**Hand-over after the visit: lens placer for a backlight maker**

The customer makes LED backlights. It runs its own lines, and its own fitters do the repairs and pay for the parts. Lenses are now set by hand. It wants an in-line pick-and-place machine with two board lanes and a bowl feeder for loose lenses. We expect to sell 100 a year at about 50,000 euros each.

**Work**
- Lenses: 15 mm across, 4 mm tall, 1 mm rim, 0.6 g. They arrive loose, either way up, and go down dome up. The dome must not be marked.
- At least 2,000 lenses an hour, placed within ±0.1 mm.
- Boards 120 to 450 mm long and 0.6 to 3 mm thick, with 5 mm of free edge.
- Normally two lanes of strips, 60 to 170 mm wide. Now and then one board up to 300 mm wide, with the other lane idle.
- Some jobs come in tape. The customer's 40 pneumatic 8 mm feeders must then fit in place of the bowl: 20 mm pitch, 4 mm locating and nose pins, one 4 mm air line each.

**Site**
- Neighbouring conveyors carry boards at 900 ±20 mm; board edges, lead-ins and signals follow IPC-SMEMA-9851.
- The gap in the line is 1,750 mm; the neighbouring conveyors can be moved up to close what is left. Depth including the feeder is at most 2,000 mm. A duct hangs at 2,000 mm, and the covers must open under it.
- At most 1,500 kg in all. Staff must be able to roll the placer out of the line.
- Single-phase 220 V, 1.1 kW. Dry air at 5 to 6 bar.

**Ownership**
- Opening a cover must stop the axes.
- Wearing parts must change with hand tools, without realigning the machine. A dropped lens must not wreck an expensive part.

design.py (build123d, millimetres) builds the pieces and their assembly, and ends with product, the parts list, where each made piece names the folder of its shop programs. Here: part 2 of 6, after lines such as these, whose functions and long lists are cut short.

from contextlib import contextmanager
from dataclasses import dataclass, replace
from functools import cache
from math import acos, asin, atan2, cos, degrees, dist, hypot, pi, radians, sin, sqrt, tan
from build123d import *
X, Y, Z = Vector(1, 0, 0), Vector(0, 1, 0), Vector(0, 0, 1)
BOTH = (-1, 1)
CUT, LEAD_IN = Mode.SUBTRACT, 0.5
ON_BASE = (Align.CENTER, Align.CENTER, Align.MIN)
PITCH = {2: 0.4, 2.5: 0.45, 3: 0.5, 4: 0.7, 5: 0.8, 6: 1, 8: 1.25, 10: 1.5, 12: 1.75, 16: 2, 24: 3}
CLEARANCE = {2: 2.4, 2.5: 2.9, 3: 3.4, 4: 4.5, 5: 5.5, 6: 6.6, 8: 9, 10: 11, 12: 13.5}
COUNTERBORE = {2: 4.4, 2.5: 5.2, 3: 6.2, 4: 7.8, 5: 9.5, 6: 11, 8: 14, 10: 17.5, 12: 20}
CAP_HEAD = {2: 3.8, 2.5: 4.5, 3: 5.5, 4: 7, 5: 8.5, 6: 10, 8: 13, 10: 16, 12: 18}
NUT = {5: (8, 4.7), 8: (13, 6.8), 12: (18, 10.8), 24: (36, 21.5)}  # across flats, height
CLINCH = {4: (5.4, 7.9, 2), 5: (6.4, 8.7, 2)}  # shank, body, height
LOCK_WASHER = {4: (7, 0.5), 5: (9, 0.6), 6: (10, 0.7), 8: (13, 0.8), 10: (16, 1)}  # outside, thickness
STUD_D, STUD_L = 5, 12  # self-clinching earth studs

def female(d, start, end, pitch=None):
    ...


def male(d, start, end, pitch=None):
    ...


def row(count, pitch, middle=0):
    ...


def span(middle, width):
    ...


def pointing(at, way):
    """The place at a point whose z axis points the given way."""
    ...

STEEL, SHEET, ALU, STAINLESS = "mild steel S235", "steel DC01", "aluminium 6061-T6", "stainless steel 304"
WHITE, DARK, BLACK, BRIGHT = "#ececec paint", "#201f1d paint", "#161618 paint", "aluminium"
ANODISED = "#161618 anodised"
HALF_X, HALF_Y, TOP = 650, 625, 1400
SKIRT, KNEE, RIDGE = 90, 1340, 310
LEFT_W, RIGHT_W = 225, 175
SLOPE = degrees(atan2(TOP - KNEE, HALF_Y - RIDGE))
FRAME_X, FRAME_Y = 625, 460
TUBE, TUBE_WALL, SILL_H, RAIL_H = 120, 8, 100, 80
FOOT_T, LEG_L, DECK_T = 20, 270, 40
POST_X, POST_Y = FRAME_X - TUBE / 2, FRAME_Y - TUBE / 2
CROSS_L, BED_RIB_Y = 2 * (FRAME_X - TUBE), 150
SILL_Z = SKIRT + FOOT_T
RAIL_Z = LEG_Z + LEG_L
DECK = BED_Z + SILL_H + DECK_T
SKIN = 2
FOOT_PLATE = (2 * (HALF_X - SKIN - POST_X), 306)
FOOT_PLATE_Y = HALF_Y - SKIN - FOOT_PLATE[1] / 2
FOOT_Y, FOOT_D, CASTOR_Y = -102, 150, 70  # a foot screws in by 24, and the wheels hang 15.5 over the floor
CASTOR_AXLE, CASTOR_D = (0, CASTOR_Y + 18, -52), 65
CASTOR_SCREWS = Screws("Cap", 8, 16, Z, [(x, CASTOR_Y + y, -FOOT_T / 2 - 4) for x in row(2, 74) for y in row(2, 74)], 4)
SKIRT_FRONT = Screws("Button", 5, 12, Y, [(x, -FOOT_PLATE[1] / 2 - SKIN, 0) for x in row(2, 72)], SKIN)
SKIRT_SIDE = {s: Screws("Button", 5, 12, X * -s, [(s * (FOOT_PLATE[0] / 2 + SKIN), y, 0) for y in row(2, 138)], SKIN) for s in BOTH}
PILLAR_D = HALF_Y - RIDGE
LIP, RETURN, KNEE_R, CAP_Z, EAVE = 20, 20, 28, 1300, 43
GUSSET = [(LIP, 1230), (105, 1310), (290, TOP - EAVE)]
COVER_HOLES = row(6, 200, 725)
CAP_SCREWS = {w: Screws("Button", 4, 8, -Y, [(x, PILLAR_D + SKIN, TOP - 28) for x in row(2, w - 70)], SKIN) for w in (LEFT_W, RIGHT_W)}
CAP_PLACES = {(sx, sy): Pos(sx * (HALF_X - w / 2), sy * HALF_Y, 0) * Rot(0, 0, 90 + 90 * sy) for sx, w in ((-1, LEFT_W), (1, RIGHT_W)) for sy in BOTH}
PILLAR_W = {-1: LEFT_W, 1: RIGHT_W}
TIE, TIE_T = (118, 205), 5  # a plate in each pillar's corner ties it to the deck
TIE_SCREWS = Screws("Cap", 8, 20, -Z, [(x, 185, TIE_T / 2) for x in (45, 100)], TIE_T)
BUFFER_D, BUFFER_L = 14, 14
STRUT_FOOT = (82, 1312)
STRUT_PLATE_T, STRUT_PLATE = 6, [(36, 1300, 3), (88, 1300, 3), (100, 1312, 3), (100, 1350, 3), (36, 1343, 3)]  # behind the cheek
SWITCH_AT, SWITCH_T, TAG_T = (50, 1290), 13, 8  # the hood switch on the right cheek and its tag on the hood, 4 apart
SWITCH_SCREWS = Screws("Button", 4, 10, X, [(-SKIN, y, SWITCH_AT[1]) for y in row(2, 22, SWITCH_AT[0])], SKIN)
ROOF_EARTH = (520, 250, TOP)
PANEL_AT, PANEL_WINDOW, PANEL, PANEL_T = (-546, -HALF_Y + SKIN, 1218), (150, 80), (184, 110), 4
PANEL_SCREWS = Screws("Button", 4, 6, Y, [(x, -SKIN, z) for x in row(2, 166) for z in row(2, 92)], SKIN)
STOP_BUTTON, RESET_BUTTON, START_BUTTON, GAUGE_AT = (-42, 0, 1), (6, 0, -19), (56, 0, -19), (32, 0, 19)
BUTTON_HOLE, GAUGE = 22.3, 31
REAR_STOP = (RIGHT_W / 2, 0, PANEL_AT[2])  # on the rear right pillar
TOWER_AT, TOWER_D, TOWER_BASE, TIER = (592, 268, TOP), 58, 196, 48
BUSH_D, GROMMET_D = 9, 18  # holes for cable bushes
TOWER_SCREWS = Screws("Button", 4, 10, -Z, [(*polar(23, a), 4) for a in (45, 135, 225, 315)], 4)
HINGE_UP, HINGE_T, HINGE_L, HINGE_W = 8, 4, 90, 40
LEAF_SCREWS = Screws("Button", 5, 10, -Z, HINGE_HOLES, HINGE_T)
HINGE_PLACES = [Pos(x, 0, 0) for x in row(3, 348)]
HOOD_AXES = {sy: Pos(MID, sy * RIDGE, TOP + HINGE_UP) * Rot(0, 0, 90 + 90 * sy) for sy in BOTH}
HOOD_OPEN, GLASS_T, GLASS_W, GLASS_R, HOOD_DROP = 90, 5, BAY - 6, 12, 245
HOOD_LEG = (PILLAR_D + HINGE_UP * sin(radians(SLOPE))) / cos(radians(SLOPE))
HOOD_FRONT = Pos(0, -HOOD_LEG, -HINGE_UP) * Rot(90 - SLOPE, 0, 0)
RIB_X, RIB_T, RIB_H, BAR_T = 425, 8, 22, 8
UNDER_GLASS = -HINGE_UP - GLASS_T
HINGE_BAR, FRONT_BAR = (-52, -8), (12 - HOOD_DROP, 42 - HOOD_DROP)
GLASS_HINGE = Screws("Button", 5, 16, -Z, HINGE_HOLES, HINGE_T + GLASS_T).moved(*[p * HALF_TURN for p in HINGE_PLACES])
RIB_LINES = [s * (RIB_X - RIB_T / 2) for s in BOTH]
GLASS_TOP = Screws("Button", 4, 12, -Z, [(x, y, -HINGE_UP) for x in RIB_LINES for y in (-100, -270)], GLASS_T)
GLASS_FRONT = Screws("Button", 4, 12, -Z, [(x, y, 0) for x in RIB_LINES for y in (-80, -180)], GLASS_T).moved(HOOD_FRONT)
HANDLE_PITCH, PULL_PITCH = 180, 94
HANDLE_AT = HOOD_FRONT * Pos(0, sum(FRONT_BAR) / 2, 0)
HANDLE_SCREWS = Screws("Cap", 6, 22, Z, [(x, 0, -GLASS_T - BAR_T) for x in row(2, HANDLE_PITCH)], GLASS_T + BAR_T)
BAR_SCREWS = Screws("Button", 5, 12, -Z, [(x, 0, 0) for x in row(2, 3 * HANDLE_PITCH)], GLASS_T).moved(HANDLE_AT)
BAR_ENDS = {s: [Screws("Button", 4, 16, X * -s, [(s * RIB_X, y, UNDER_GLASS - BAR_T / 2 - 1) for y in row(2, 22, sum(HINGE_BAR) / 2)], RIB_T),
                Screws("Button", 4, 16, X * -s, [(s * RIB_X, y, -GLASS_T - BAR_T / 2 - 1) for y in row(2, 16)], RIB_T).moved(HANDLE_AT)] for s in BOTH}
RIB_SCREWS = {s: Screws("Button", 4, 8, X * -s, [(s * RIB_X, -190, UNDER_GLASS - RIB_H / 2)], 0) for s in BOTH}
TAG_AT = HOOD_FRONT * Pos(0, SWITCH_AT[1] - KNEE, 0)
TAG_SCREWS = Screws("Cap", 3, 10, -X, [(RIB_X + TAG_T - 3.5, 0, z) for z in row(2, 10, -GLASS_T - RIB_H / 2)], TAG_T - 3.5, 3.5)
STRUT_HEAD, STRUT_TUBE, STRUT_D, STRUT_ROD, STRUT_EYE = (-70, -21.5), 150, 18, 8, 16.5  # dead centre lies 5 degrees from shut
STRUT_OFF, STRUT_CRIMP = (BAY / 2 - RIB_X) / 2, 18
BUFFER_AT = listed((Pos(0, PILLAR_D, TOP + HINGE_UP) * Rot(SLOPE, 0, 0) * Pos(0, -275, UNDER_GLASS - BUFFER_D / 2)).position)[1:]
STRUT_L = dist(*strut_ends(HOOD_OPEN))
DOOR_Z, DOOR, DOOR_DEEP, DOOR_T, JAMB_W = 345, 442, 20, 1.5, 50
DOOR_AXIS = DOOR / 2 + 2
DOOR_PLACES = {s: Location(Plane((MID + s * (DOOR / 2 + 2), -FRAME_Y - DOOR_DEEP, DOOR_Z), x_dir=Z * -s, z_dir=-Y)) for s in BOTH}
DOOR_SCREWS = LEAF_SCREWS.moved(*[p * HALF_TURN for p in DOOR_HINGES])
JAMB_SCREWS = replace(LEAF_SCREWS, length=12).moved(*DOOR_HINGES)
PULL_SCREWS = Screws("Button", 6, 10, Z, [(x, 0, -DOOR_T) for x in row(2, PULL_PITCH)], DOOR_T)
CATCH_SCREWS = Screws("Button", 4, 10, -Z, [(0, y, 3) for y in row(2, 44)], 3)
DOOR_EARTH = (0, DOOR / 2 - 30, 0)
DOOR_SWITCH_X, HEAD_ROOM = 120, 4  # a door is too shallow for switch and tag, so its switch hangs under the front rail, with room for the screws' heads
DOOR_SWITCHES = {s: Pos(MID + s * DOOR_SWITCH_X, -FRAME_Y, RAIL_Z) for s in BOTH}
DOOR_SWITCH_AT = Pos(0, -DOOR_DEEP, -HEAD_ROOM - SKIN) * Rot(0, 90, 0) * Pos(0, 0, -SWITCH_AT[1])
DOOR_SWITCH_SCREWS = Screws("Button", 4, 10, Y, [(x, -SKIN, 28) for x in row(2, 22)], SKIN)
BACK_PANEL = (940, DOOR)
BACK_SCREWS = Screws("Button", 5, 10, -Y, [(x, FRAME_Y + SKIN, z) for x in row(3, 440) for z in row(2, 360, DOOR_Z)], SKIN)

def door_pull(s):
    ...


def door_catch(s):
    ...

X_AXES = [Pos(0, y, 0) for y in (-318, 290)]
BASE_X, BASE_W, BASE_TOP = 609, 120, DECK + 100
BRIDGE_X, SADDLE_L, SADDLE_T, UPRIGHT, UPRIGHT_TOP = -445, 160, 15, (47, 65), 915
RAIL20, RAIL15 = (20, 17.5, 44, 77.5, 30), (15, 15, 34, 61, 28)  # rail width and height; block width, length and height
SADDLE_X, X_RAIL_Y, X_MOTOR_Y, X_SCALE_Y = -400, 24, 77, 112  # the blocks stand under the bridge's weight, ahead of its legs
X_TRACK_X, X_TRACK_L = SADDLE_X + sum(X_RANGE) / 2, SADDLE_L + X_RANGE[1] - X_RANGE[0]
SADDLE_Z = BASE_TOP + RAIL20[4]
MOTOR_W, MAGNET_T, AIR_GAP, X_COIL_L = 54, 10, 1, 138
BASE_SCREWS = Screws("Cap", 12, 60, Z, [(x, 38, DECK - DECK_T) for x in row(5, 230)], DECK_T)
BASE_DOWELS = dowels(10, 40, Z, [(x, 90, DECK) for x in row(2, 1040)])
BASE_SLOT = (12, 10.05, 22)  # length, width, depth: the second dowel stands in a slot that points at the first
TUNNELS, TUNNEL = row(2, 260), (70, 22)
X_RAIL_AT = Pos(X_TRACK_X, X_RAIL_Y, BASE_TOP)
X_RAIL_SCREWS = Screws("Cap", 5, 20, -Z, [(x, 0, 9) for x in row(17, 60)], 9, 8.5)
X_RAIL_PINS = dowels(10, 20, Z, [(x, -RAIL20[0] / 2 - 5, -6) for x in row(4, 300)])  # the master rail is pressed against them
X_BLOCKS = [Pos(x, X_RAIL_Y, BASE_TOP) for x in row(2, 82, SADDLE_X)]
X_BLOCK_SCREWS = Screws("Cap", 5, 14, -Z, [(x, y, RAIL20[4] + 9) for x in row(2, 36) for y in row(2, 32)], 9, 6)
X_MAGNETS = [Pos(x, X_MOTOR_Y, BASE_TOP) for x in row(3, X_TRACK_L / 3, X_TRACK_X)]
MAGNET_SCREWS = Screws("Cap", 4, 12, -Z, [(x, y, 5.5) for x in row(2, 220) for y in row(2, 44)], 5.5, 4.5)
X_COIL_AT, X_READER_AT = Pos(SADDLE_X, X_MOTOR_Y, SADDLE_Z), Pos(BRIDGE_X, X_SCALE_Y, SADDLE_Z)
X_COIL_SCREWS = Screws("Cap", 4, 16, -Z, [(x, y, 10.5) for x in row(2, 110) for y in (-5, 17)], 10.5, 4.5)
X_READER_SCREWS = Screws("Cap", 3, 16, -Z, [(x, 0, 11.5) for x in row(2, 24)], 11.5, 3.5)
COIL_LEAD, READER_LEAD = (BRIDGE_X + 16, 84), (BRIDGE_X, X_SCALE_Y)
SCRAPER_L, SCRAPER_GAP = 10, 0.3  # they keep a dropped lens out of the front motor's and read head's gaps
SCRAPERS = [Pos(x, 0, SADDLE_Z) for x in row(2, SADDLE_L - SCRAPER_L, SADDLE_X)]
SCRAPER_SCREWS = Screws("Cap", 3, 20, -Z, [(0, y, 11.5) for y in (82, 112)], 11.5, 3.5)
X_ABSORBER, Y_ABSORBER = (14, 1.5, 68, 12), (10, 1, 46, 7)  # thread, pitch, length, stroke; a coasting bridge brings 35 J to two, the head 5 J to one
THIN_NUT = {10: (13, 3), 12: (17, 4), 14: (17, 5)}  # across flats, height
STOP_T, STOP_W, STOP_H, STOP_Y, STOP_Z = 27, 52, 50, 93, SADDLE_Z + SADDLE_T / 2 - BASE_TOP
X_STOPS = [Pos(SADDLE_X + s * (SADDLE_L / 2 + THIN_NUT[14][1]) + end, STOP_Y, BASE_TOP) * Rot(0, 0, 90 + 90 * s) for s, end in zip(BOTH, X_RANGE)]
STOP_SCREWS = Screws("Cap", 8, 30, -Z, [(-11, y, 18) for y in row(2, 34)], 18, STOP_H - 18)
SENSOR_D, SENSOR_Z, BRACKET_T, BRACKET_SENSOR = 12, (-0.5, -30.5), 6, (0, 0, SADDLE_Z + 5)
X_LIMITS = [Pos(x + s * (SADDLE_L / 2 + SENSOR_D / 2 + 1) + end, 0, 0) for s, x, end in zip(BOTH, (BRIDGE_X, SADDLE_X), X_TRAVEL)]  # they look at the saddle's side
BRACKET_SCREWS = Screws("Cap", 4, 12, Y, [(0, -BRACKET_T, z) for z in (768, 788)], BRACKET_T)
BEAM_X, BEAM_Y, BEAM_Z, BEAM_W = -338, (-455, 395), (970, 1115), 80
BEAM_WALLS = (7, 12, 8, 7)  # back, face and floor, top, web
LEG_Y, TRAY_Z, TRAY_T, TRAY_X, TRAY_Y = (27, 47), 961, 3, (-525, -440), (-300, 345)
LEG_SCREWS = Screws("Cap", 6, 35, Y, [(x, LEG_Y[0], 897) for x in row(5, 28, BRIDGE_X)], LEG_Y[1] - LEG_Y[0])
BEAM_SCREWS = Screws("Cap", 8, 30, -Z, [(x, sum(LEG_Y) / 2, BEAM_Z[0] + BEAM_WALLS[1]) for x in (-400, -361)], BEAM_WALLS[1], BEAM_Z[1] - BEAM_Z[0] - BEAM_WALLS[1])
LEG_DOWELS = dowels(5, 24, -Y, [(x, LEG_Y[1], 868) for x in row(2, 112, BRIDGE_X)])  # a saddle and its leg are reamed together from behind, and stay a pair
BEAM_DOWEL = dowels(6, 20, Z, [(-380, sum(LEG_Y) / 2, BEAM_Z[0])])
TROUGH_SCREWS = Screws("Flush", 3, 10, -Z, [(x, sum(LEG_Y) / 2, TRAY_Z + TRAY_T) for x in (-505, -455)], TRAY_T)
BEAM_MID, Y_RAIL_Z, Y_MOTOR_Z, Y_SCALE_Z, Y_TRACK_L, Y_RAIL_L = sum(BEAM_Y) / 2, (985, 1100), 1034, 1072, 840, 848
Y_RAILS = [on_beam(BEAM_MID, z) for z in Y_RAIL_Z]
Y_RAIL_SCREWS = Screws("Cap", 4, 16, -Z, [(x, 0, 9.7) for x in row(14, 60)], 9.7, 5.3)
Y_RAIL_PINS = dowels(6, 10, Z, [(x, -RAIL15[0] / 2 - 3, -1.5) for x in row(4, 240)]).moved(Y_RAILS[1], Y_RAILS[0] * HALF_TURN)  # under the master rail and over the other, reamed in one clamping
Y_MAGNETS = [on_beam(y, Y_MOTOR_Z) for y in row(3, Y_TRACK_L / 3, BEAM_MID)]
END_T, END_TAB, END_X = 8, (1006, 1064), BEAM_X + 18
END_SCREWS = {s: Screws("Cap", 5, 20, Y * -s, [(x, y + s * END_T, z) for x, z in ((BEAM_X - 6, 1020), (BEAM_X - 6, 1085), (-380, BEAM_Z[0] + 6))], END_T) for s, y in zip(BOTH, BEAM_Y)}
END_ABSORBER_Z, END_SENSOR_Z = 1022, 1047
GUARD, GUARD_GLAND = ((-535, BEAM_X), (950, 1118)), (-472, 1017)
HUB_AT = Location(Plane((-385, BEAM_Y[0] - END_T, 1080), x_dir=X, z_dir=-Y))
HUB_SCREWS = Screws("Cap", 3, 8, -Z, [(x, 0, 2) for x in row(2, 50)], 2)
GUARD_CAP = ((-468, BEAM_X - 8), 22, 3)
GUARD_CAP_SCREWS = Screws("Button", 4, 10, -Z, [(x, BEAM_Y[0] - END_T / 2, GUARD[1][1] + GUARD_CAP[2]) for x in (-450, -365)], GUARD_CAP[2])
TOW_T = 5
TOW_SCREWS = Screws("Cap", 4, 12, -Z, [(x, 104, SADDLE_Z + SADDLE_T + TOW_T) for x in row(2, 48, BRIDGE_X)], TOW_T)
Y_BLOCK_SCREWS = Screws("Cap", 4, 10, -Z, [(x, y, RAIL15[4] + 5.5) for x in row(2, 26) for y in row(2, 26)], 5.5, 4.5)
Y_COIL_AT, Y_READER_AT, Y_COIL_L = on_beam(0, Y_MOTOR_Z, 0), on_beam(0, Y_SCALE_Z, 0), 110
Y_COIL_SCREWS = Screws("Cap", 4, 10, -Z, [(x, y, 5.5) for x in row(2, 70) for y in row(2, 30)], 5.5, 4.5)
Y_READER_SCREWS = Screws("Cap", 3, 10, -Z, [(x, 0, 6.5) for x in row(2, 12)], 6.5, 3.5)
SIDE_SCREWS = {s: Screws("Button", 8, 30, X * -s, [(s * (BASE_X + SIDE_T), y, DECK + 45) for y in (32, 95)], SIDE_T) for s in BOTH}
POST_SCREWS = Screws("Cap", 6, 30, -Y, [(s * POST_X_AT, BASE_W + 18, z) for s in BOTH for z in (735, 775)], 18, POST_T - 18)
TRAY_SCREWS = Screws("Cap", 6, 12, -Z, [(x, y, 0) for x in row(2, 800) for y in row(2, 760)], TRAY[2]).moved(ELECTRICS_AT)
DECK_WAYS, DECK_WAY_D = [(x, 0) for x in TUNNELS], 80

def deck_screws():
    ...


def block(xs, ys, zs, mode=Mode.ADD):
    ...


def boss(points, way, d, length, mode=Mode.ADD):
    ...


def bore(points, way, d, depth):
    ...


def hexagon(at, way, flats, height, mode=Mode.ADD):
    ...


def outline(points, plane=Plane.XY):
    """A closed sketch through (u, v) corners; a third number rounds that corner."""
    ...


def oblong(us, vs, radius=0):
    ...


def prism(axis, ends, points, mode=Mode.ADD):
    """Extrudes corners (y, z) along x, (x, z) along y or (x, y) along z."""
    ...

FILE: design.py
def lathe(points, at=(0, 0, 0), way=Z, mode=Mode.ADD):
    """Revolves corners (radius, height) about an axis."""
    across = Plane(origin=at, z_dir=way).x_dir
    revolve(outline(points, Plane(origin=at, x_dir=across, z_dir=across.cross(way))), Axis(at, way), mode=mode)


def folded(axis, ends, points, t):
    """A bent strip. The points run along one face, with the metal on their left; a third number is the inside radius, else t."""
    face, back = [], []
    for k, p in enumerate(points):
        here = Vector(*p[:2])
        come = (here - Vector(*points[k - 1][:2])).normalized() if k else None
        go = (Vector(*points[k + 1][:2]) - here).normalized() if k + 1 < len(points) else None
        inner = (p[2] if len(p) > 2 else t) if come and go else 0
        left = bool(inner) and come.cross(go).Z > 0
        a, b = Z.cross(come or go), Z.cross(go or come)
        other = here + (a + b) * (t / (1 + a.dot(b)))
        face.append((here.X, here.Y, inner and inner + t * left))
        back.append((other.X, other.Y, inner and inner + t * (not left)))
    prism(axis, ends, face + back[::-1])


def pan(length, width, depth, t):
    """A sheet with its top on z = 0 and four flanges folded down; the corners stay open."""
    for axis, across, along in (("y", length / 2, width / 2), ("x", width / 2, length / 2)):
        folded(axis, (2 * t - along, along - 2 * t), [(across, -depth), (across, 0), (-across, 0), (-across, -depth)], t)


def tube(width, height, wall, length):
    """A hollow section along z, with the corner radii of cold-formed tube."""
    prism("z", span(0, length), oblong(span(0, width), span(0, height), 2 * wall))
    prism("z", span(0, length), oblong(span(0, width - 2 * wall), span(0, height - 2 * wall), wall), CUT)


def clear(*groups):
    """Clearance holes, with the counterbore or countersink that the heads need."""
    for s in groups:
        bore(s.spots(), s.way, CLEARANCE[s.d], s.grip)
        if s.sunk:
            bore(s.spots(), -s.way, COUNTERBORE[s.d], s.sunk)
        if s.kind == "Flush":
            with Locations(*[pointing(p, s.way) for p in s.spots()]):
                Cone(1.12 * s.d, s.d / 2, 0.62 * s.d, align=ON_BASE, mode=CUT)


def tap(*groups, depth=None):
    """Tapped holes, drawn at the major diameter; blind ones end four pitches past the tips."""
    for s in groups:
        bore(s.spots(s.grip), s.way, s.d, depth or s.length - s.grip + 4 * PITCH[s.d])


def ream(*groups):
    """H7 holes for dowels; each end runs 2 past the pin, to the drill's point."""
    for s in groups:
        for p in s.spots():
            lathe([(0, -2 - 0.3 * s.d), (s.d / 2, -2), (s.d / 2, s.length + 2), (0, s.length + 2 + 0.3 * s.d)], p, s.way, CUT)


def tapped(*groups):
    """The threaded holes of a bought unit."""
    for s in groups:
        tap(s, depth=s.length - s.grip + 1)


def punch(*groups, t):
    """Holes for self-clinching nuts."""
    for s in groups:
        bore(s.spots(s.grip), s.way, CLINCH[s.d][0], t)


PIECES = {}


def made(name, material, finish):
    """Enters a piece that the shop makes in the list of pieces."""
    def enter(maker):
        PIECES[name] = {"folder": maker.__name__.removeprefix("make_"), "material": material, "finish": finish}
        return maker
    return enter


def bought(name, sold_as, material, finish, grams, **more):
    """Enters a piece that is bought in the list of pieces."""
    def enter(maker):
        PIECES[name] = {"bought": sold_as, "material": material, "finish": finish, "grams": grams, **more}
        return maker
    return enter


def make_screw(kind, d, length):
    with BuildPart() as part:
        r, tip = d / 2, min(0.12 * d, 0.6)
        head = {"Cap": [(CAP_HEAD.get(d, 0) / 2, 0), (CAP_HEAD.get(d, 0) / 2, 0.9 * d), (0.45 * CAP_HEAD.get(d, 0), d), (0, d)],
                "Button": [(0.95 * d, 0), (0.95 * d, 0.08 * d), (0.8 * d, 0.3 * d), (0.39 * d, 0.55 * d), (0, 0.55 * d)],
                "Flush": [(1.12 * d, 0), (0, 0)], "Set": [(0, 0)]}[kind]
        lathe([(0, -length), (r - tip, -length), (r, tip - length), (r, -0.62 * d if kind == "Flush" else 0), *head])
        hexagon((0, 0, head[-1][1]), -Z, {"Cap": 0.8, "Set": 0.5}.get(kind, 0.62) * d, (0.55 if kind == "Cap" else 0.35) * d, CUT)
    return part.part


def make_dowel(d, length):
    with BuildPart() as part:
        lathe([(0, 0), (0.42 * d, 0), (d / 2, 0.2 * d), (d / 2, length - 0.2 * d), (0.42 * d, length), (0, length)])
    return part.part


def make_stud(d, length):
    with BuildPart() as part:
        lathe([(0, 0), (d / 2, 0), (d / 2, length - 0.6), (d / 2 - 0.6, length), (0, length)])
    return part.part


def make_nut(d):
    with BuildPart() as part:
        hexagon((0, 0, 0), Z, *NUT[d])
        bore([(0, 0, 0)], Z, d, NUT[d][1])
    return part.part


def make_lock_nut(d):
    with BuildPart() as part:
        hexagon((0, 0, 0), Z, *NUT[d])
        lathe([(d / 2, NUT[d][1]), (0.76 * d, NUT[d][1]), (0.65 * d, 1.15 * d), (d / 2, 1.15 * d)])
        bore([(0, 0, 0)], Z, d, NUT[d][1])
    return part.part


def make_lock_washer(d):
    outside, t = LOCK_WASHER[d]
    with BuildPart() as part:
        lathe(oblong((d / 2 + 0.15, outside / 2), (0, t)))
    return part.part


def make_clinch_nut(d):
    shank, body, height = CLINCH[d]
    with BuildPart() as part:
        lathe([(d / 2, -0.9), (shank / 2, -0.9), (shank / 2, 0), (body / 2, 0), (body / 2, height), (d / 2, height)])
    return part.part


# ==================== Pieces ====================


# ---- Frame

ALONG_X, ALONG_Y = Rot(0, 90, 90), Rot(90, 0, 0)
FRONT_SILL = Pos(0, -POST_Y, SILL_Z + SILL_H / 2) * ALONG_X
BACK_SILL = Pos(0, POST_Y, SILL_Z + SILL_H / 2) * ALONG_X
FRONT_RAIL = Pos(0, -POST_Y, RAIL_Z + RAIL_H / 2) * ALONG_X
BACK_RAIL = Pos(0, POST_Y, RAIL_Z + RAIL_H / 2) * ALONG_X


def wall_threads(screws, place, keep=lambda p: True):
    """Threads in the wall of a frame tube that lies at that place."""
    tap(replace(screws, points=[p for p in screws.spots() if keep(p)]).moved(place.inverse()), depth=TUBE_WALL)


@made("Front sill", STEEL, DARK)
def make_front_sill():
    with BuildPart() as part:
        tube(TUBE, SILL_H, TUBE_WALL, CROSS_L)
        wall_threads(TRAY_SCREWS, FRONT_SILL, lambda p: p.Y < 0)
    return part.part


@made("Back sill", STEEL, DARK)
def make_back_sill():
    with BuildPart() as part:
        tube(TUBE, SILL_H, TUBE_WALL, CROSS_L)
        wall_threads(TRAY_SCREWS, BACK_SILL, lambda p: p.Y > 0)
        wall_threads(BACK_SCREWS, BACK_SILL, lambda p: p.Z < DOOR_Z)
    return part.part


@made("Frame leg", STEEL, DARK)
def make_frame_leg():
    with BuildPart() as part:
        tube(TUBE, TUBE, TUBE_WALL, LEG_L)
    return part.part


@made("Side rail", STEEL, DARK)
def make_side_rail():
    with BuildPart() as part:
        tube(TUBE, RAIL_H, TUBE_WALL, 2 * FRAME_Y)
    return part.part


@made("Front rail", STEEL, DARK)
def make_front_rail():
    with BuildPart() as part:
        tube(TUBE, RAIL_H, TUBE_WALL, CROSS_L)
        for s in BOTH:
            wall_threads(CATCH_SCREWS.moved(DOOR_PLACES[s] * door_catch(s)), FRONT_RAIL)
            wall_threads(DOOR_SWITCH_SCREWS.moved(DOOR_SWITCHES[s]), FRONT_RAIL)
    return part.part


@made("Back rail", STEEL, DARK)
def make_back_rail():
    with BuildPart() as part:
        tube(TUBE, RAIL_H, TUBE_WALL, CROSS_L)
        wall_threads(BACK_SCREWS, BACK_RAIL, lambda p: p.Z > DOOR_Z)
    return part.part


@made("Side sill", STEEL, DARK)
def make_side_sill():
    with BuildPart() as part:
        tube(TUBE, SILL_H, TUBE_WALL, 2 * FRAME_Y)
    return part.part


@made("Bed rib", STEEL, DARK)
def make_bed_rib():
    with BuildPart() as part:
        tube(TUBE, SILL_H, TUBE_WALL, CROSS_L)
    return part.part


@made("Deck", STEEL, DARK)
def make_deck():
    with BuildPart() as part:
        prism("z", (DECK - DECK_T, DECK), oblong(span(0, 2 * FRAME_X), span(0, 2 * FRAME_Y), 10))
        tap(*deck_screws())
        clear(BASE_SCREWS.moved(*X_AXES))
        ream(BASE_DOWELS.moved(*X_AXES))
        bore([(x, y, DECK) for x, y in DECK_WAYS], -Z, DECK_WAY_D, DECK_T)
    return part.part


@made("Foot plate", STEEL, DARK)
def make_foot_plate():
    with BuildPart() as part:
        prism("z", span(0, FOOT_T), oblong(span(0, FOOT_PLATE[0]), span(0, FOOT_PLATE[1]), 5))
        bore([(0, FOOT_Y, FOOT_T / 2)], -Z, 24, FOOT_T)
        tap(CASTOR_SCREWS, depth=FOOT_T)
        tap(SKIRT_FRONT, *SKIRT_SIDE.values())
    return part.part


FOOT = "levelling foot M24 x 100 with 150 pad, 2000 kg"


@bought("Foot pad", FOOT, "cast iron", "#232323 paint", 2300)
def make_foot_pad():
    with BuildPart() as part:
        lathe([(0, 0), (FOOT_D / 2, 0, 3), (FOOT_D / 2, 19, 4), (30, 36), (0, 36)])
    return part.part


@bought("Foot stud", FOOT, STEEL, "zinc steel", 700, threads=[male(24, (0, 0, 66), (0, 0, 140))])
def make_foot_stud():
    with BuildPart() as part:
        hexagon((0, 0, 36), Z, 50, 18)
        lathe([(0, 54), (21, 54), (21, 64), (12, 64), (12, 140), (0, 140)])
    return part.part


CASTOR = "low swivel castor 65 with nylon wheel, 400 kg"


@bought("Castor", CASTOR, STEEL, "zinc steel", 310)
def make_castor():
    under = -FOOT_T / 2 - 4
    with BuildPart() as part:
        prism("z", (under, -FOOT_T / 2), oblong(span(0, 96), span(CASTOR_Y, 96), 8))
        lathe([(0, under), (6, under), (6, under - 4.3), (9, under - 4.3), (9, under - 6), (0, under - 6)], (0, CASTOR_Y, 0))
        clear(CASTOR_SCREWS)
    return part.part


@bought("Castor fork", CASTOR, STEEL, "zinc steel", 330)
def make_castor_fork():
    top, (_, y, z) = -FOOT_T / 2 - 4.15, CASTOR_AXLE
    with BuildPart() as part:
        prism("z", (top - 4, top), oblong(span(0, 54), span(CASTOR_Y, 52)))
        for xs in ((-27, -23), (23, 27)):
            prism("x", xs, [(CASTOR_Y - 26, top - 4), (y - 12, z - 12, 8), (y + 14, z - 12, 8), (CASTOR_Y + 26, top - 4)])
        boss([(-25, y, z)], X, 13.94, 50)
        bore([(0, CASTOR_Y, top)], -Z, 12.06, 4)
    return part.part


@bought("Castor wheel", CASTOR, "PA6", "#d9d6b8 plastic", 260)
def make_castor_wheel():
    with BuildPart() as part:
        lathe([(7, -22.8), (12, -22.8), (12, -21), (CASTOR_D / 2, -21, 5), (CASTOR_D / 2, 21, 5), (12, 21), (12, 22.8), (7, 22.8)], CASTOR_AXLE, X)
    return part.part


# ---- Pillars and roof


def pillar(width, hand, window=False, buttons=()):
    """A pillar whose outer side lies on x = 0 and whose face reaches to x = -hand x width."""
    plan = [(-width, LIP), (-width, 0), (0, 0), (0, PILLAR_D), (-RETURN, PILLAR_D)]
    across, foot = span(0, 3 * width), Pos(hand * (POST_X - HALF_X), HALF_Y - FOOT_PLATE_Y, SKIRT + FOOT_T / 2)
    with BuildPart() as part:
        folded("z", (SKIRT, TOP), [(hand * x, y) for x, y in plan[::hand]], SKIN)
        prism("x", across, [(0, CAP_Z), (0, KNEE, KNEE_R + SKIN), (PILLAR_D, TOP), (PILLAR_D, TOP + 9), (-9, TOP + 9), (-9, CAP_Z)], CUT)
        block(across, (0, 2 * SKIN), (CAP_Z, TOP), CUT)
        block(across, (PILLAR_D - 2 * SKIN, PILLAR_D), (TOP - EAVE, TOP), CUT)
        bore([(-hand * 13, PILLAR_D, z) for z in COVER_HOLES], -Y, 5.5, SKIN)
        clear(SKIRT_FRONT.moved(foot), SKIRT_SIDE[hand].moved(foot))
        for at in buttons:
            bore([at], Y, BUTTON_HOLE, SKIN)
        if window:
            middle = Vector(PANEL_AT) + (HALF_X, HALF_Y, 0)
            prism("y", (0, SKIN), oblong(span(middle.X, PANEL_WINDOW[0]), span(middle.Z, PANEL_WINDOW[1]), 2), CUT)
            clear(PANEL_SCREWS.moved(Pos(middle)))
    return part.part


@made("Front right pillar", SHEET, WHITE)
def make_front_right_pillar():
    return pillar(RIGHT_W, 1)


@made("Front left pillar", SHEET, WHITE)
def make_front_left_pillar():
    return pillar(LEFT_W, -1, window=True)


@made("Rear right pillar", SHEET, WHITE)
def make_rear_right_pillar():
    return pillar(RIGHT_W, -1, buttons=[REAR_STOP])


@made("Rear left pillar", SHEET, WHITE)
def make_rear_left_pillar():
    return pillar(LEFT_W, 1)


def pillar_cap(width):  # welded into its pillar and ground flush, so that the brake can fold both
    with BuildPart() as part:
        folded("x", span(0, width - 2 * SKIN), [(PILLAR_D, TOP - EAVE), (PILLAR_D, TOP), (0, KNEE, KNEE_R), (0, CAP_Z)], SKIN)
        punch(CAP_SCREWS[width], t=SKIN)
    return part.part


@made("Left cap", SHEET, WHITE)
def make_left_cap():
    return pillar_cap(LEFT_W)


@made("Right cap", SHEET, WHITE)
def make_right_cap():
    return pillar_cap(RIGHT_W)


@made("Cheek", SHEET, WHITE)
def make_cheek():
    rise = tan(radians(SLOPE))
    with BuildPart() as part:
        prism("x", span(0, SKIN), [(LIP, GUSSET[0][1] - 6), (LIP + 2, GUSSET[0][1] - 6), (*GUSSET[1], 20), (*GUSSET[2], 20), (PILLAR_D, TOP - EAVE), (PILLAR_D, TOP), (LIP, KNEE + LIP * rise)])
        bore([(-SKIN / 2, *STRUT_FOOT)], X, 6, SKIN)
        bore([(-SKIN / 2, *BUFFER_AT)], X, 4, SKIN)
        clear(SWITCH_SCREWS.moved(Pos(SKIN / 2, 0, 0)))
    return part.part


@made("Strut plate", STEEL, WHITE)
def make_strut_plate():  # tapped in line with the cheek, for the gas spring and the buffer
    with BuildPart() as part:
        prism("x", span(0, STRUT_PLATE_T), STRUT_PLATE)
        bore([(-STRUT_PLATE_T / 2, *STRUT_FOOT)], X, 6, STRUT_PLATE_T)
        bore([(-STRUT_PLATE_T / 2, *BUFFER_AT)], X, 4, STRUT_PLATE_T)
    return part.part


@made("Pillar tie", STEEL, WHITE)
def make_pillar_tie():
    (x, y), near, cut = TIE, SKIN, SKIN + 6
    with BuildPart() as part:
        prism("z", span(0, TIE_T), [(cut, near), (x, near), (x, y, 8), (near, y), (near, cut)])
        clear(TIE_SCREWS)
    return part.part


def roof_screws():
    """Those of the hinges and of the tower light."""
    return [LEAF_SCREWS.moved(*[axis * p for p in HINGE_PLACES]) for axis in HOOD_AXES.values()] + [TOWER_SCREWS.moved(Pos(TOWER_AT))]


@made("Roof", SHEET, WHITE)
def make_roof():
    down = Pos(0, 0, -TOP)
    with BuildPart() as part:
        pan(2 * HALF_X, 2 * RIDGE, EAVE, SKIN)
        punch(*[s.moved(down) for s in roof_screws()], t=SKIN)
        bore([(*TOWER_AT[:2], 0)], -Z, BUSH_D, SKIN)
        bore([(*ROOF_EARTH[:2], 0)], -Z, STUD_D, SKIN)
        clear(*[CAP_SCREWS[PILLAR_W[sx]].moved(down * place) for (sx, _), place in CAP_PLACES.items()])
    return part.part


@made("Button panel", SHEET, BLACK)
def make_button_panel():
    with BuildPart() as part:
        prism("y", (0, PANEL_T), oblong(span(0, PANEL[0]), span(0, PANEL[1]), 3))
        bore([STOP_BUTTON, RESET_BUTTON, START_BUTTON], Y, BUTTON_HOLE, PANEL_T)
        block(span(GAUGE_AT[0], GAUGE), (0, PANEL_T), span(GAUGE_AT[2], GAUGE), CUT)
        tap(PANEL_SCREWS, depth=PANEL_T)
    return part.part


BUTTON_THREAD = [male(22, (0, 0, 0), (0, 0, -14), 1)]


@bought("Stop button", "emergency stop button 22 mm, 40 mm mushroom, 2 NC, 24 V 2 A", "PA6", "#d2201e plastic", 60, threads=BUTTON_THREAD)
def make_stop_button():
    with BuildPart() as part:
        lathe([(0, -48), (10.5, -48), (10.5, -14), (11, -14), (11, 0), (15, 0), (15, 9), (10, 9), (10, 17), (20, 17), (20, 28, 5), (0, 31)])
    return part.part


def push_button():
    with BuildPart() as part:
        lathe([(0, -42), (10.5, -42), (10.5, -14), (11, -14), (11, 0), (14.5, 0), (14.5, 9, 2), (11, 9), (11, 7), (10.4, 7), (10.4, 11, 1), (0, 11)])
    return part.part


@bought("Reset button", "push button 22 mm, yellow, 1 NO, 24 V", "PA6", "#f0b810 plastic", 35, threads=BUTTON_THREAD)
def make_reset_button():
    return push_button()


@bought("Start button", "push button 22 mm, green, 1 NO, 24 V", "PA6", "#17784a plastic", 35, threads=BUTTON_THREAD)
def make_start_button():
    return push_button()


@bought("Button nut", "ring nut M22 x 1 for a panel button", "PA6", "black plastic", 3, threads=[female(22, (0, 0, 0), (0, 0, 6), 1)])
def make_button_nut():
    with BuildPart() as part:
        lathe(oblong((11, 14), (0, 6)))
    return part.part


@bought("Pressure switch", "digital pressure switch 0 to 10 bar, 24 V, snap-in panel case", "ABS", "#e4e4d8 plastic", 60)
def make_pressure_switch():
    with BuildPart() as part:
        prism("y", (-6, 0), oblong(span(0, 37), span(0, 37), 2))
        block(span(0, GAUGE - 0.3), (0, 32), span(0, GAUGE - 0.3))
        for s in BOTH:
            prism("z", span(0, 8), [(s * 15, PANEL_T), (s * 16, PANEL_T), (s * 15, PANEL_T + 6)])
        block(span(0, 24), (-6, -5), (-5, 13), CUT)
        boss([(x, -6, -11) for x in row(3, 9)], -Y, 5, 1)
    return part.part


TOWER = "tower light 24 V 5 W, red, amber and green, on a folding stem"


@bought("Tower stem", TOWER, "ABS", "#f0f0ec plastic", 260)
def make_tower_stem():
    r = TOWER_D / 2
    with BuildPart() as part:
        lathe([(5, 0), (30, 0), (30, 4), (16, 4), (13, 30), (8.5, 30), (8.5, 140), (14, 146), (r, 146, 3), (r, TOWER_BASE), (0, TOWER_BASE), (0, 28), (5, 28)])
        boss([(-13, 0, 48)], X, 38, 26)
        clear(TOWER_SCREWS)
    return part.part


def tower_tier():
    r = TOWER_D / 2
    with BuildPart() as part:
        lathe([(0, 0), (r, 0), (r, TIER - 5), (r - 1, TIER - 4), (r - 1, TIER), (0, TIER)])
    return part.part


@bought("Green lamp", TOWER, "PC", "#35b44a plastic", 50)
def make_green_lamp():
    return tower_tier()


@bought("Amber lamp", TOWER, "PC", "#ee9c0c plastic", 50)
def make_amber_lamp():
    return tower_tier()


@bought("Red lamp", TOWER, "PC", "#d42430 plastic", 50)
def make_red_lamp():
    return tower_tier()


def bush(d, length):
    """Its rib, 0.3 over the hole, holds it."""
    r = d / 2
    with BuildPart() as part:
        lathe([(r - 1.5, -length), (r - 0.3, -length), (r + 0.3, 0.6 - length), (r, 1 - length), (r, 0), (r + 1.5, 0), (r + 1.5, 1.5), (r - 1.5, 1.5, 1)])
    return part.part


@bought("Cable bush", "ribbed rubber cable bush for a 9 hole", "rubber EPDM", "black rubber", 0.3)
def make_cable_bush():
    return bush(BUSH_D, 3)


@bought("Long bush", "ribbed rubber cable bush for a 9 hole, 5 long", "rubber EPDM", "black rubber", 0.4)
def make_long_bush():
    return bush(BUSH_D, TOW_T)


@bought("Grommet", "ribbed rubber cable bush for an 18 hole", "rubber EPDM", "black rubber", 1.2)
def make_grommet():
    return bush(GROMMET_D, 9)


# ---- Hoods and doors

HINGE = "adjustable torque hinge 90 x 80, set to 3.5 N m, black"


def hinge_leaf(knuckles):
    prism("z", (-HINGE_UP, HINGE_T - HINGE_UP), oblong(span(0, HINGE_L), (HINGE_UP, HINGE_W), 3))
    for xs in knuckles:
        boss([(xs[0], 0, 0)], X, 13, xs[1] - xs[0])
        prism("x", xs, [(0, 0), (4, -5), (HINGE_UP, -HINGE_UP), (HINGE_UP + 4, -HINGE_UP), (HINGE_UP + 4, HINGE_T - HINGE_UP), (5, 1)])
    clear(LEAF_SCREWS)


@bought("Hinge leaf", HINGE, "zinc", BLACK, 110)
def make_hinge_leaf():
    with BuildPart() as part:
        hinge_leaf([(-40, -20), (20, 40)])
        boss([(-20, 0, 0)], X, 5.92, 40)
    return part.part


@bought("Hinge flap", HINGE, "zinc", BLACK, 100)
def make_hinge_flap():
    with BuildPart() as part:
        hinge_leaf([(-19.8, 19.8)])
        bore([(-20, 0, 0)], X, 6, 40)
    return part.part


@made("Glazing", "acrylic", "#0e1311 plastic")
def make_glazing():  # smoked
    tip = (HOOD_FRONT * Pos(0, -HOOD_DROP, 0)).position
    with BuildPart() as part:
        folded("x", span(0, GLASS_W), [(HINGE_BAR[1], -HINGE_UP), (-HOOD_LEG, -HINGE_UP, GLASS_R), (tip.Y, tip.Z)], GLASS_T)
        clear(GLASS_HINGE, GLASS_TOP, GLASS_FRONT, BAR_SCREWS, HANDLE_SCREWS.moved(HANDLE_AT))
    return part.part


@made("Hood rib", ALU, ANODISED)
def make_hood_rib():
    def corners(depth, radius):
        tip = (HOOD_FRONT * Pos(0, 4 - HOOD_DROP, -depth)).position
        return [(HINGE_BAR[1], -HINGE_UP - depth), (depth * tan(radians(45 - SLOPE / 2)) - HOOD_LEG, -HINGE_UP - depth, radius), (tip.Y, tip.Z)]
    middle = Pos(-RIB_LINES[1], 0, 0)
    with BuildPart() as part:
        prism("x", span(0, RIB_T), corners(GLASS_T, GLASS_R + 1) + corners(GLASS_T + RIB_H, 6)[::-1])
        tap(GLASS_TOP.moved(middle), GLASS_FRONT.moved(middle))
        clear(*[s.moved(middle) for s in BAR_ENDS[1]])
        tap(TAG_SCREWS.moved(middle * TAG_AT), RIB_SCREWS[1].moved(middle), depth=RIB_T)
        bore([(-RIB_T / 2, *STRUT_HEAD)], X, 6, RIB_T)
    return part.part


@made("Hinge bar", ALU, ANODISED)
def make_hinge_bar():
    with BuildPart() as part:
        block(span(0, 2 * (RIB_X - RIB_T)), HINGE_BAR, (UNDER_GLASS - BAR_T, UNDER_GLASS))
        tap(GLASS_HINGE, depth=BAR_T)
        tap(*[BAR_ENDS[s][0] for s in BOTH])
    return part.part


@made("Front bar", ALU, ANODISED)
def make_front_bar():
    own = HANDLE_AT.inverse()
    with BuildPart() as part:
        block(span(0, 2 * (RIB_X - RIB_T)), span(0, FRONT_BAR[1] - FRONT_BAR[0]), (-GLASS_T - BAR_T, -GLASS_T))
        tap(BAR_SCREWS.moved(own), depth=BAR_T)
        tap(*[BAR_ENDS[s][1].moved(own) for s in BOTH])
        clear(HANDLE_SCREWS)
    return part.part


def bridge_handle(pitch, height, screws):
    out, inner = pitch / 2 + 14, pitch / 2 - 12
    with BuildPart() as part:
        prism("y", span(0, 24), [(-out, 0), (-out, height - 22, 10), (12 - out, height, 8), (out - 12, height, 8), (out, height - 22, 10), (out, 0), (inner, 0), (inner, height - 9, 6), (-inner, height - 9, 6), (-inner, 0)])
        tapped(screws)
    return part.part


@bought("Hood handle", "bridge handle 180 with M6 brass inserts", "PA6-GF30", "black plastic", 95, threads=HANDLE_SCREWS.threads())
def make_hood_handle():
    return bridge_handle(HANDLE_PITCH, 48, HANDLE_SCREWS)


@bought("Door pull", "bridge handle 94 with M6 brass inserts", "PA6-GF30", "black plastic", 45, threads=PULL_SCREWS.threads())
def make_door_pull():
    return bridge_handle(PULL_PITCH, 38, PULL_SCREWS)


STRUT = "gas spring 8/18, 255 long, 80 stroke, 120 N"  # with the hinges, two hold the hood from 7 degrees up


def strut_eye(z, side):
    boss([(side * STRUT_OFF, 0, z)], X * -side, 15, STRUT_EYE - 0.2)
    bore([(side * STRUT_OFF, 0, z)], X * -side, 8.05, STRUT_EYE)


@bought("Gas cylinder", STRUT, STEEL, BLACK, 110)
def make_gas_cylinder():
    with BuildPart() as part:
        lathe([(0, -6), (4, -6), (4, -16), (STRUT_D / 2, -16, 3), (STRUT_D / 2, -STRUT_TUBE, 2), (0, -STRUT_TUBE)])
        lathe([(0, -STRUT_TUBE), (4.03, -STRUT_TUBE), (4.03, 8 - STRUT_TUBE), (7, 8 - STRUT_TUBE), (7, -30), (0, -30)], mode=CUT)
        lathe(oblong((STRUT_D / 2 - 0.8, STRUT_D), span(STRUT_CRIMP - STRUT_TUBE, 5)), mode=CUT)
        strut_eye(0, -1)
    return part.part


@bought("Gas rod", STRUT, STEEL, "chrome", 55)
def make_gas_rod():
    piston = STRUT_L - STRUT_TUBE + 8
    with BuildPart() as part:
        lathe([(0, 6), (STRUT_ROD / 2, 6), (STRUT_ROD / 2, piston), (6.97, piston), (6.97, piston + 12), (0, piston + 12)])
        strut_eye(0, 1)
    return part.part


@bought("Pivot stud", "shoulder screw 8 x 16.5, M6", STEEL, "zinc steel", 12, threads=[male(6, (0, 0, 0), (0, 0, -8))])
def make_pivot_stud():
    with BuildPart() as part:
        lathe([(0, -8), (3, -8), (3, 0), (4, 0), (4, STRUT_EYE), (6.5, STRUT_EYE), (6.5, STRUT_EYE + 4, 1), (0, STRUT_EYE + 4)])
        hexagon((0, 0, STRUT_EYE + 4), -Z, 4, 3, CUT)
    return part.part


@bought("Hood buffer", "rubber buffer 14 x 14 with M4 stud", "rubber", "black rubber", 5, threads=[male(4, (0, 0, 0), (0, 0, -6))])
def make_hood_buffer():
    with BuildPart() as part:
        lathe([(0, -6), (2, -6), (2, 0), (BUFFER_D / 2, 0), (BUFFER_D / 2, BUFFER_L, 2), (0, BUFFER_L)])
    return part.part


@bought("Hood switch", "coded RFID safety switch 24 V, two channels, 12 mm range", "PBT-GF30", "black plastic", 40, threads=SWITCH_SCREWS.threads())
def make_hood_switch():
    with BuildPart() as part:
        prism("x", (0, SWITCH_T), oblong(span(SWITCH_AT[0], 36), span(SWITCH_AT[1], 16), 2))
        tapped(SWITCH_SCREWS)
    return part.part


@bought("Hood tag", "coded RFID tag 55 x 16 x 8", "PBT-GF30", "black plastic", 10)
def make_hood_tag():
    with BuildPart() as part:
        prism("x", (RIB_X, RIB_X + TAG_T), oblong(span(0, 16), (-SWITCH_AT[0] - 11, -6), 2))
        clear(TAG_SCREWS)
    return part.part


def door(s):
    with BuildPart() as part:
        pan(DOOR, DOOR, DOOR_DEEP - 0.5, DOOR_T)
        punch(DOOR_SCREWS, t=DOOR_T)
        clear(PULL_SCREWS.moved(door_pull(s)))
        bore([DOOR_EARTH], -Z, STUD_D, DOOR_T)
    return part.part


@made("Right door", SHEET, WHITE)
def make_right_door():
    return door(1)


@made("Left door", SHEET, WHITE)
def make_left_door():
    return door(-1)


@made("Jamb", STEEL, DARK)
def make_jamb():
    with BuildPart() as part:
        block(span(0, DOOR), (DOOR_AXIS + 6, DOOR_AXIS + 6 + JAMB_W), (-DOOR_DEEP, 0))
        tap(JAMB_SCREWS)
    return part.part

@bought("Door catch", "magnetic catch 40 N", "ABS", "white plastic", 20)
def make_door_catch():
    with BuildPart() as part:
        prism("z", (0, 3), oblong(span(0, 16), span(0, 56), 3))
        block(span(0, 16), span(0, 32), (3, DOOR_DEEP - DOOR_T))
        clear(CATCH_SCREWS)
    return part.part


@made("Switch bracket", SHEET, "zinc steel")
def make_switch_bracket():
    with BuildPart() as part:
        folded("x", span(0, 40), [(50, -HEAD_ROOM), (0, -HEAD_ROOM), (0, 38)], SKIN)
        clear(SWITCH_SCREWS.moved(DOOR_SWITCH_AT), DOOR_SWITCH_SCREWS)
    return part.part


@made("Tag shelf", STEEL, WHITE)
def make_tag_shelf():  # welded into its door
    with BuildPart() as part:
        block((-6, 0), span(0, 20), (-28, -DOOR_T))
        tap(TAG_SCREWS.moved(Pos(-RIB_X, 0, 0)), depth=6)
    return part.part


@made("Back panel", SHEET, WHITE)
def make_back_panel():
    with BuildPart() as part:
        prism("y", (FRAME_Y, FRAME_Y + SKIN), oblong(span(0, BACK_PANEL[0]), span(DOOR_Z, BACK_PANEL[1]), 4))
        clear(BACK_SCREWS)
        back_openings()
    return part.part


# ---- Guides, linear motors and scales


def profile_rail(size, length, screws):
    width, height = size[:2]
    half = [(width / 2, 0), (width / 2, 0.3 * height), (0.39 * width, 0.45 * height), (0.39 * width, 0.6 * height), (width / 2, 0.75 * height), (width / 2, height)]
    with BuildPart() as part:
        prism("x", span(0, length), half + [(-y, z) for y, z in half[::-1]])
        clear(screws)
    return part.part


def block_section(size, ends):
    width, height, across, _, top = size
    half = [(across / 2, 0.2 * top), (width / 2 + 0.03, 0.2 * top), (width / 2 + 0.03, 0.3 * height), (0.39 * width + 0.03, 0.46 * height), (0.39 * width + 0.03, 0.59 * height), (width / 2 + 0.03, 0.74 * height), (width / 2 + 0.03, height + 0.03)]
    half = half if 0.2 * top < 0.29 * height else [(across / 2, 0.3 * height), *half[2:]]
    prism("x", ends, [(across / 2, top), *half] + [(-y, z) for y, z in half[::-1]] + [(-across / 2, top)])


def guide_block(size, screws, wipers=0):
    with BuildPart() as part:
        block_section(size, span(0, size[3] - 2 * wipers))
        tap(screws, depth=screws.length - screws.grip + 0.4)
    return part.part


def magnet_track(length):
    with BuildPart() as part:
        block(span(0, length - 0.4), span(0, MOTOR_W), (0, MAGNET_T))
        with Locations(*[(x, 0, MAGNET_T) for x in row(round(length / 20) - 1, 20)]):
            Box(2, 32, 1, mode=CUT)
        clear(MAGNET_SCREWS)
    return part.part


def hanging(length, width, height, screws):
    """A coil or read head under the face that carries it."""
    with BuildPart() as part:
        prism("z", (-height, 0), oblong(span(0, length), span(0, width), 2))
        tapped(screws)
    return part.part


def scale_tape(length):
    with BuildPart() as part:
        block(span(0, length), span(0, 10), (0, 0.3))
    return part.part


X_GUIDE, Y_GUIDE = "linear guide HGH20CA, two blocks, rail 1020", "linear guide HGH15CA, two blocks, rail 848"
X_MOTOR, Y_MOTOR = "iron-core linear motor 110 N, peak 330 N, 2.5 A, 220 V, with thermal switch", "iron-core linear motor 80 N, peak 240 N, 1.9 A, 220 V, with thermal switch"


@bought("X rail", X_GUIDE, "bearing steel 100Cr6", "steel", 2250)
def make_x_rail():
    return profile_rail(RAIL20, X_TRACK_L, X_RAIL_SCREWS)


@bought("X block", X_GUIDE, "bearing steel 100Cr6", "steel", 300, threads=X_BLOCK_SCREWS.threads())
def make_x_block():
    return guide_block(RAIL20, X_BLOCK_SCREWS)


@bought("X magnets", X_MOTOR, STEEL, "blackened steel", 1330)
def make_x_magnets():
    return magnet_track(X_TRACK_L / 3)


@bought("X coil", X_MOTOR, STEEL, "black plastic", 950, threads=X_COIL_SCREWS.threads())
def make_x_coil():
    return hanging(X_COIL_L, MOTOR_W, RAIL20[4] - MAGNET_T - AIR_GAP, X_COIL_SCREWS)


@bought("X scale", "self-adhesive steel scale tape 10 x 900, 20 um, with reference mark", STAINLESS, "brass", 20)
def make_x_scale():
    return scale_tape(X_TRACK_L - 120)


@bought("X read head", "optical read head 1 um, 5 V, on its spacer", ALU, "black plastic", 30, threads=X_READER_SCREWS.threads())
def make_x_read_head():
    return hanging(36, 12, RAIL20[4] - 1.1, X_READER_SCREWS)


@bought("Y rail", Y_GUIDE, "bearing steel 100Cr6", "steel", 1230)
def make_y_rail():
    return profile_rail(RAIL15, Y_RAIL_L, Y_RAIL_SCREWS)


@bought("Y block", Y_GUIDE, "bearing steel 100Cr6", "steel", 170, threads=Y_BLOCK_SCREWS.threads())
def make_y_block():
    return guide_block(RAIL15, Y_BLOCK_SCREWS, 4)


@bought("Y wiper", Y_GUIDE, "PA6", "#8c2420 plastic", 4)
def make_y_wiper():
    with BuildPart() as part:
        block_section(RAIL15, span(0, 4))
    return part.part


@bought("Y magnets", Y_MOTOR, STEEL, "blackened steel", 1090)
def make_y_magnets():
    return magnet_track(Y_TRACK_L / 3)


@bought("Y coil", Y_MOTOR, STEEL, "black plastic", 720, threads=Y_COIL_SCREWS.threads())
def make_y_coil():
    return hanging(Y_COIL_L, MOTOR_W, RAIL15[4] - MAGNET_T - AIR_GAP, Y_COIL_SCREWS)


@bought("Y scale", "self-adhesive steel scale tape 18 x 840, 20 um, with reference mark", STAINLESS, "#e8e8e4 paint", 30)
def make_y_scale():
    with BuildPart() as part:
        block(span(0, Y_TRACK_L), span(0, 18), (0, 0.3))
    return part.part


@bought("Y read head", "optical read head 1 um, 5 V, side entry", ALU, "black plastic", 28, threads=Y_READER_SCREWS.threads())
def make_y_read_head():
    return hanging(36, 14, RAIL15[4] - 1.1, Y_READER_SCREWS)


X_DAMPER, Y_DAMPER = "self-compensating shock absorber M14 x 1.5, 12 stroke, 20 J, spring return", "self-compensating shock absorber M10 x 1, 7 stroke, 6 J, spring return"


def absorber_thread(size):
    d, pitch, length, _ = size
    return [male(d, (0, 0, 0), (0, 0, -length), pitch)]


def absorber(size):
    d, _, length, stroke = size
    rod, piston, end = d / 6 + 0.03, d / 2 - 1.97, -12.5 - stroke
    with BuildPart() as part:
        lathe([(0, -length), (d / 2, -length), (d / 2, 0), (rod, 0), (rod, -8), (piston, -8), (piston, end), (0, end)])
    return part.part


def plunger(size):
    d, _, _, stroke = size
    with BuildPart() as part:
        lathe([(0, -12), (d / 2 - 2, -12), (d / 2 - 2, -8), (d / 6, -8), (d / 6, stroke), (0, stroke)])
    return part.part


def thin_nut(d):
    with BuildPart() as part:
        hexagon((0, 0, 0), Z, *THIN_NUT[d])
        bore([(0, 0, 0)], Z, d, THIN_NUT[d][1])
    return part.part


def nut_thread(d, pitch):
    return [female(d, (0, 0, 0), (0, 0, THIN_NUT[d][1]), pitch)]


@bought("X absorber", X_DAMPER, STEEL, "blackened steel", 60, threads=absorber_thread(X_ABSORBER))
def make_x_absorber():
    return absorber(X_ABSORBER)


@bought("X plunger", X_DAMPER, STAINLESS, "steel", 5)
def make_x_plunger():
    return plunger(X_ABSORBER)


@bought("X absorber nut", "hardened thin nut M14 x 1.5, 17 across", STEEL, "zinc steel", 4, threads=nut_thread(*X_ABSORBER[:2]))
def make_x_absorber_nut():
    return thin_nut(X_ABSORBER[0])


@bought("Y absorber", Y_DAMPER, STEEL, "blackened steel", 22, threads=absorber_thread(Y_ABSORBER))
def make_y_absorber():
    return absorber(Y_ABSORBER)


@bought("Y plunger", Y_DAMPER, STAINLESS, "steel", 2)
def make_y_plunger():
    return plunger(Y_ABSORBER)


@bought("Y absorber nut", "thin nut M10 x 1, 13 across", STEEL, "zinc steel", 2, threads=nut_thread(*Y_ABSORBER[:2]))
def make_y_absorber_nut():
    return thin_nut(Y_ABSORBER[0])


@bought("Limit sensor", "flush inductive sensor M12 x 30, 8 mm on all metals, 24 V, NC", STAINLESS, "steel", 22, threads=[male(SENSOR_D, (0, 0, SENSOR_Z[0]), (0, 0, SENSOR_Z[1]), 1)])
def make_limit_sensor():
    with BuildPart() as part:
        boss([(0, 0, SENSOR_Z[1])], Z, SENSOR_D, SENSOR_Z[0] - SENSOR_Z[1])
    return part.part


@bought("Sensor nut", "thin nut M12 x 1, 17 across", STEEL, "zinc steel", 4, threads=nut_thread(SENSOR_D, 1))
def make_sensor_nut():
    return thin_nut(SENSOR_D)


# ---- X axes and bridge


def tunnels(ys):
    """Notches that let the cables pass on the deck."""
    for x in TUNNELS:
        block(span(x, TUNNEL[0]), ys, (DECK, DECK + TUNNEL[1]), CUT)


@made("X base", STEEL, DARK)
def make_x_base():
    with BuildPart() as part:
        block(span(0, 2 * BASE_X), (0, BASE_W), (DECK, BASE_TOP))
        tap(BASE_SCREWS, X_RAIL_SCREWS.moved(X_RAIL_AT), MAGNET_SCREWS.moved(*X_MAGNETS), *[STOP_SCREWS.moved(p) for p in X_STOPS], *SIDE_SCREWS.values(), POST_SCREWS, BRACKET_SCREWS.moved(*X_LIMITS))
        ream(replace(BASE_DOWELS, points=BASE_DOWELS.points[:1]), X_RAIL_PINS.moved(X_RAIL_AT))
        with BuildSketch(Plane(BASE_DOWELS.spots(BASE_DOWELS.grip)[1], x_dir=X, z_dir=Z)):
            SlotOverall(*BASE_SLOT[:2])
        extrude(amount=BASE_SLOT[2], mode=CUT)
        tunnels((0, BASE_W))
    return part.part


@made("End stop", ALU, ANODISED)
def make_end_stop():
    with BuildPart() as part:
        block((-STOP_T, 0), span(0, STOP_W), (0, STOP_H))
        clear(STOP_SCREWS)
        bore([(0, 0, STOP_Z)], -X, X_ABSORBER[0], STOP_T)
    return part.part


@made("Sensor bracket", ALU, ANODISED)
def make_sensor_bracket():
    with BuildPart() as part:
        prism("y", (-BRACKET_T, 0), oblong(span(0, 22), (BRACKET_SCREWS.points[0][2] - 8, BRACKET_SENSOR[2] + 11), 3))
        clear(BRACKET_SCREWS)
        bore([BRACKET_SENSOR], -Y, SENSOR_D, BRACKET_T)
    return part.part


@made("Scraper", "acetal (POM)", "black plastic")
def make_scraper():
    (near, far), scale = span(X_MOTOR_Y, MOTOR_W + 2), SCRAPER_GAP + 0.3 - RAIL20[4]
    magnets = SCRAPER_GAP + MAGNET_T - RAIL20[4]
    with BuildPart() as part:
        prism("x", span(0, SCRAPER_L), [(near, 0), (near, magnets), (far, magnets), (far, scale), (BASE_W - 2, scale), (BASE_W - 2, 0)])
        tap(SCRAPER_SCREWS)
    return part.part


@made("Saddle", ALU, ANODISED)
def make_saddle():
    top, (left, right), tail = SADDLE_Z + SADDLE_T, span(SADDLE_X, SADDLE_L), BRIDGE_X - SADDLE_L / 2
    with BuildPart() as part:
        prism("z", (SADDLE_Z, top), [(tail, 2), (right, 2), (right, BASE_W - 2), (left, BASE_W - 2), (left, UPRIGHT[1], 11), (tail, UPRIGHT[1])])
        block(span(BRIDGE_X, SADDLE_L), UPRIGHT, (top, UPRIGHT_TOP))
        clear(X_BLOCK_SCREWS.moved(*X_BLOCKS), X_COIL_SCREWS.moved(X_COIL_AT), X_READER_SCREWS.moved(X_READER_AT), SCRAPER_SCREWS.moved(*SCRAPERS))
        tap(LEG_SCREWS, depth=UPRIGHT[1] - UPRIGHT[0])
        tap(TOW_SCREWS, depth=SADDLE_T)
        bore(LEG_DOWELS.spots(LEG_DOWELS.grip), Y, LEG_DOWELS.d, UPRIGHT[1] - UPRIGHT[0])
        bore([(*COIL_LEAD, top)], -Z, 9, SADDLE_T)
        bore([(*READER_LEAD, top)], -Z, 5.5, SADDLE_T)
    return part.part


@made("Bridge leg", ALU, ANODISED)
def make_bridge_leg():
    (left, right), foot, back = span(BRIDGE_X, SADDLE_L), SADDLE_Z + SADDLE_T, BEAM_X - BEAM_W
    with BuildPart() as part:
        prism("y", LEG_Y, [(left, foot), (right, foot), (right, 930, 12), (BEAM_X - 4, 953), (BEAM_X - 4, BEAM_Z[0]), (back, BEAM_Z[0]), (back - 9, TRAY_Z, 12), (left, TRAY_Z)])
        clear(LEG_SCREWS)
        tap(BEAM_SCREWS, TROUGH_SCREWS)
        ream(LEG_DOWELS, BEAM_DOWEL)
    return part.part


def beam_section(over=0):
    """The extrusion's outline and its two voids, as (x, z); over is what is milled off its face and its underside."""
    back, face, top, web = BEAM_WALLS
    xs, middle = (BEAM_X - BEAM_W + back, BEAM_X - face), sum(BEAM_Z) / 2
    (rear, front), (low, high) = (BEAM_X - BEAM_W, BEAM_X + over), (BEAM_Z[0] - over, BEAM_Z[1])
    return [(rear, low), (front, low), (front, high), (rear, high, 1)], [oblong(xs, zs, 3) for zs in ((BEAM_Z[0] + face, middle - web / 2), (middle + web / 2, BEAM_Z[1] - top))]


@made("Beam", "aluminium 6063-T6", ANODISED)
def make_beam():
    outside, voids = beam_section()
    with BuildPart() as part:
        prism("y", BEAM_Y, outside)
        for void in voids:
            prism("y", BEAM_Y, void, CUT)
        clear(BEAM_SCREWS.moved(*X_AXES))
        ream(BEAM_DOWEL.moved(*X_AXES), Y_RAIL_PINS)
        tap(Y_RAIL_SCREWS.moved(*Y_RAILS), MAGNET_SCREWS.moved(*Y_MAGNETS), *END_SCREWS.values())
    return part.part


def beam_end(s, xs, zs):
    y = BEAM_Y[s > 0]
    prism("y", sorted((y, y + s * END_T)), [(xs[0], zs[0], 12), (BEAM_X, zs[0]), (BEAM_X, END_TAB[0], 4), (END_X + 9, END_TAB[0], 3), (END_X + 9, END_TAB[1], 3), (BEAM_X, END_TAB[1], 4), (BEAM_X, zs[1]), (xs[0], zs[1], 12)])
    clear(END_SCREWS[s])
    bore([(END_X, y, END_ABSORBER_Z)], Y * s, Y_ABSORBER[0], END_T)
    bore([(END_X, y, END_SENSOR_Z)], Y * s, SENSOR_D, END_T)


@made("Front guard", ALU, ANODISED)
def make_front_guard():
    with BuildPart() as part:
        beam_end(-1, *GUARD)
        tap(HUB_SCREWS.moved(HUB_AT), depth=END_T)
        tap(GUARD_CAP_SCREWS)
        bore([(GUARD_GLAND[0], BEAM_Y[0], GUARD_GLAND[1])], -Y, 16, END_T)
    return part.part


@made("Beam end", ALU, ANODISED)
def make_beam_end():
    with BuildPart() as part:
        beam_end(1, (BEAM_X - BEAM_W, BEAM_X), BEAM_Z)
    return part.part


@made("Guard cap", "aluminium 5052-H32", BRIGHT)
def make_guard_cap():
    xs, height, t = GUARD_CAP
    with BuildPart() as part:
        folded("x", xs, [(BEAM_Y[0] - 22, GUARD[1][1] + height), (BEAM_Y[0] - 22, GUARD[1][1]), (BEAM_Y[0] + 3, GUARD[1][1])], t)
        clear(GUARD_CAP_SCREWS)
    return part.part
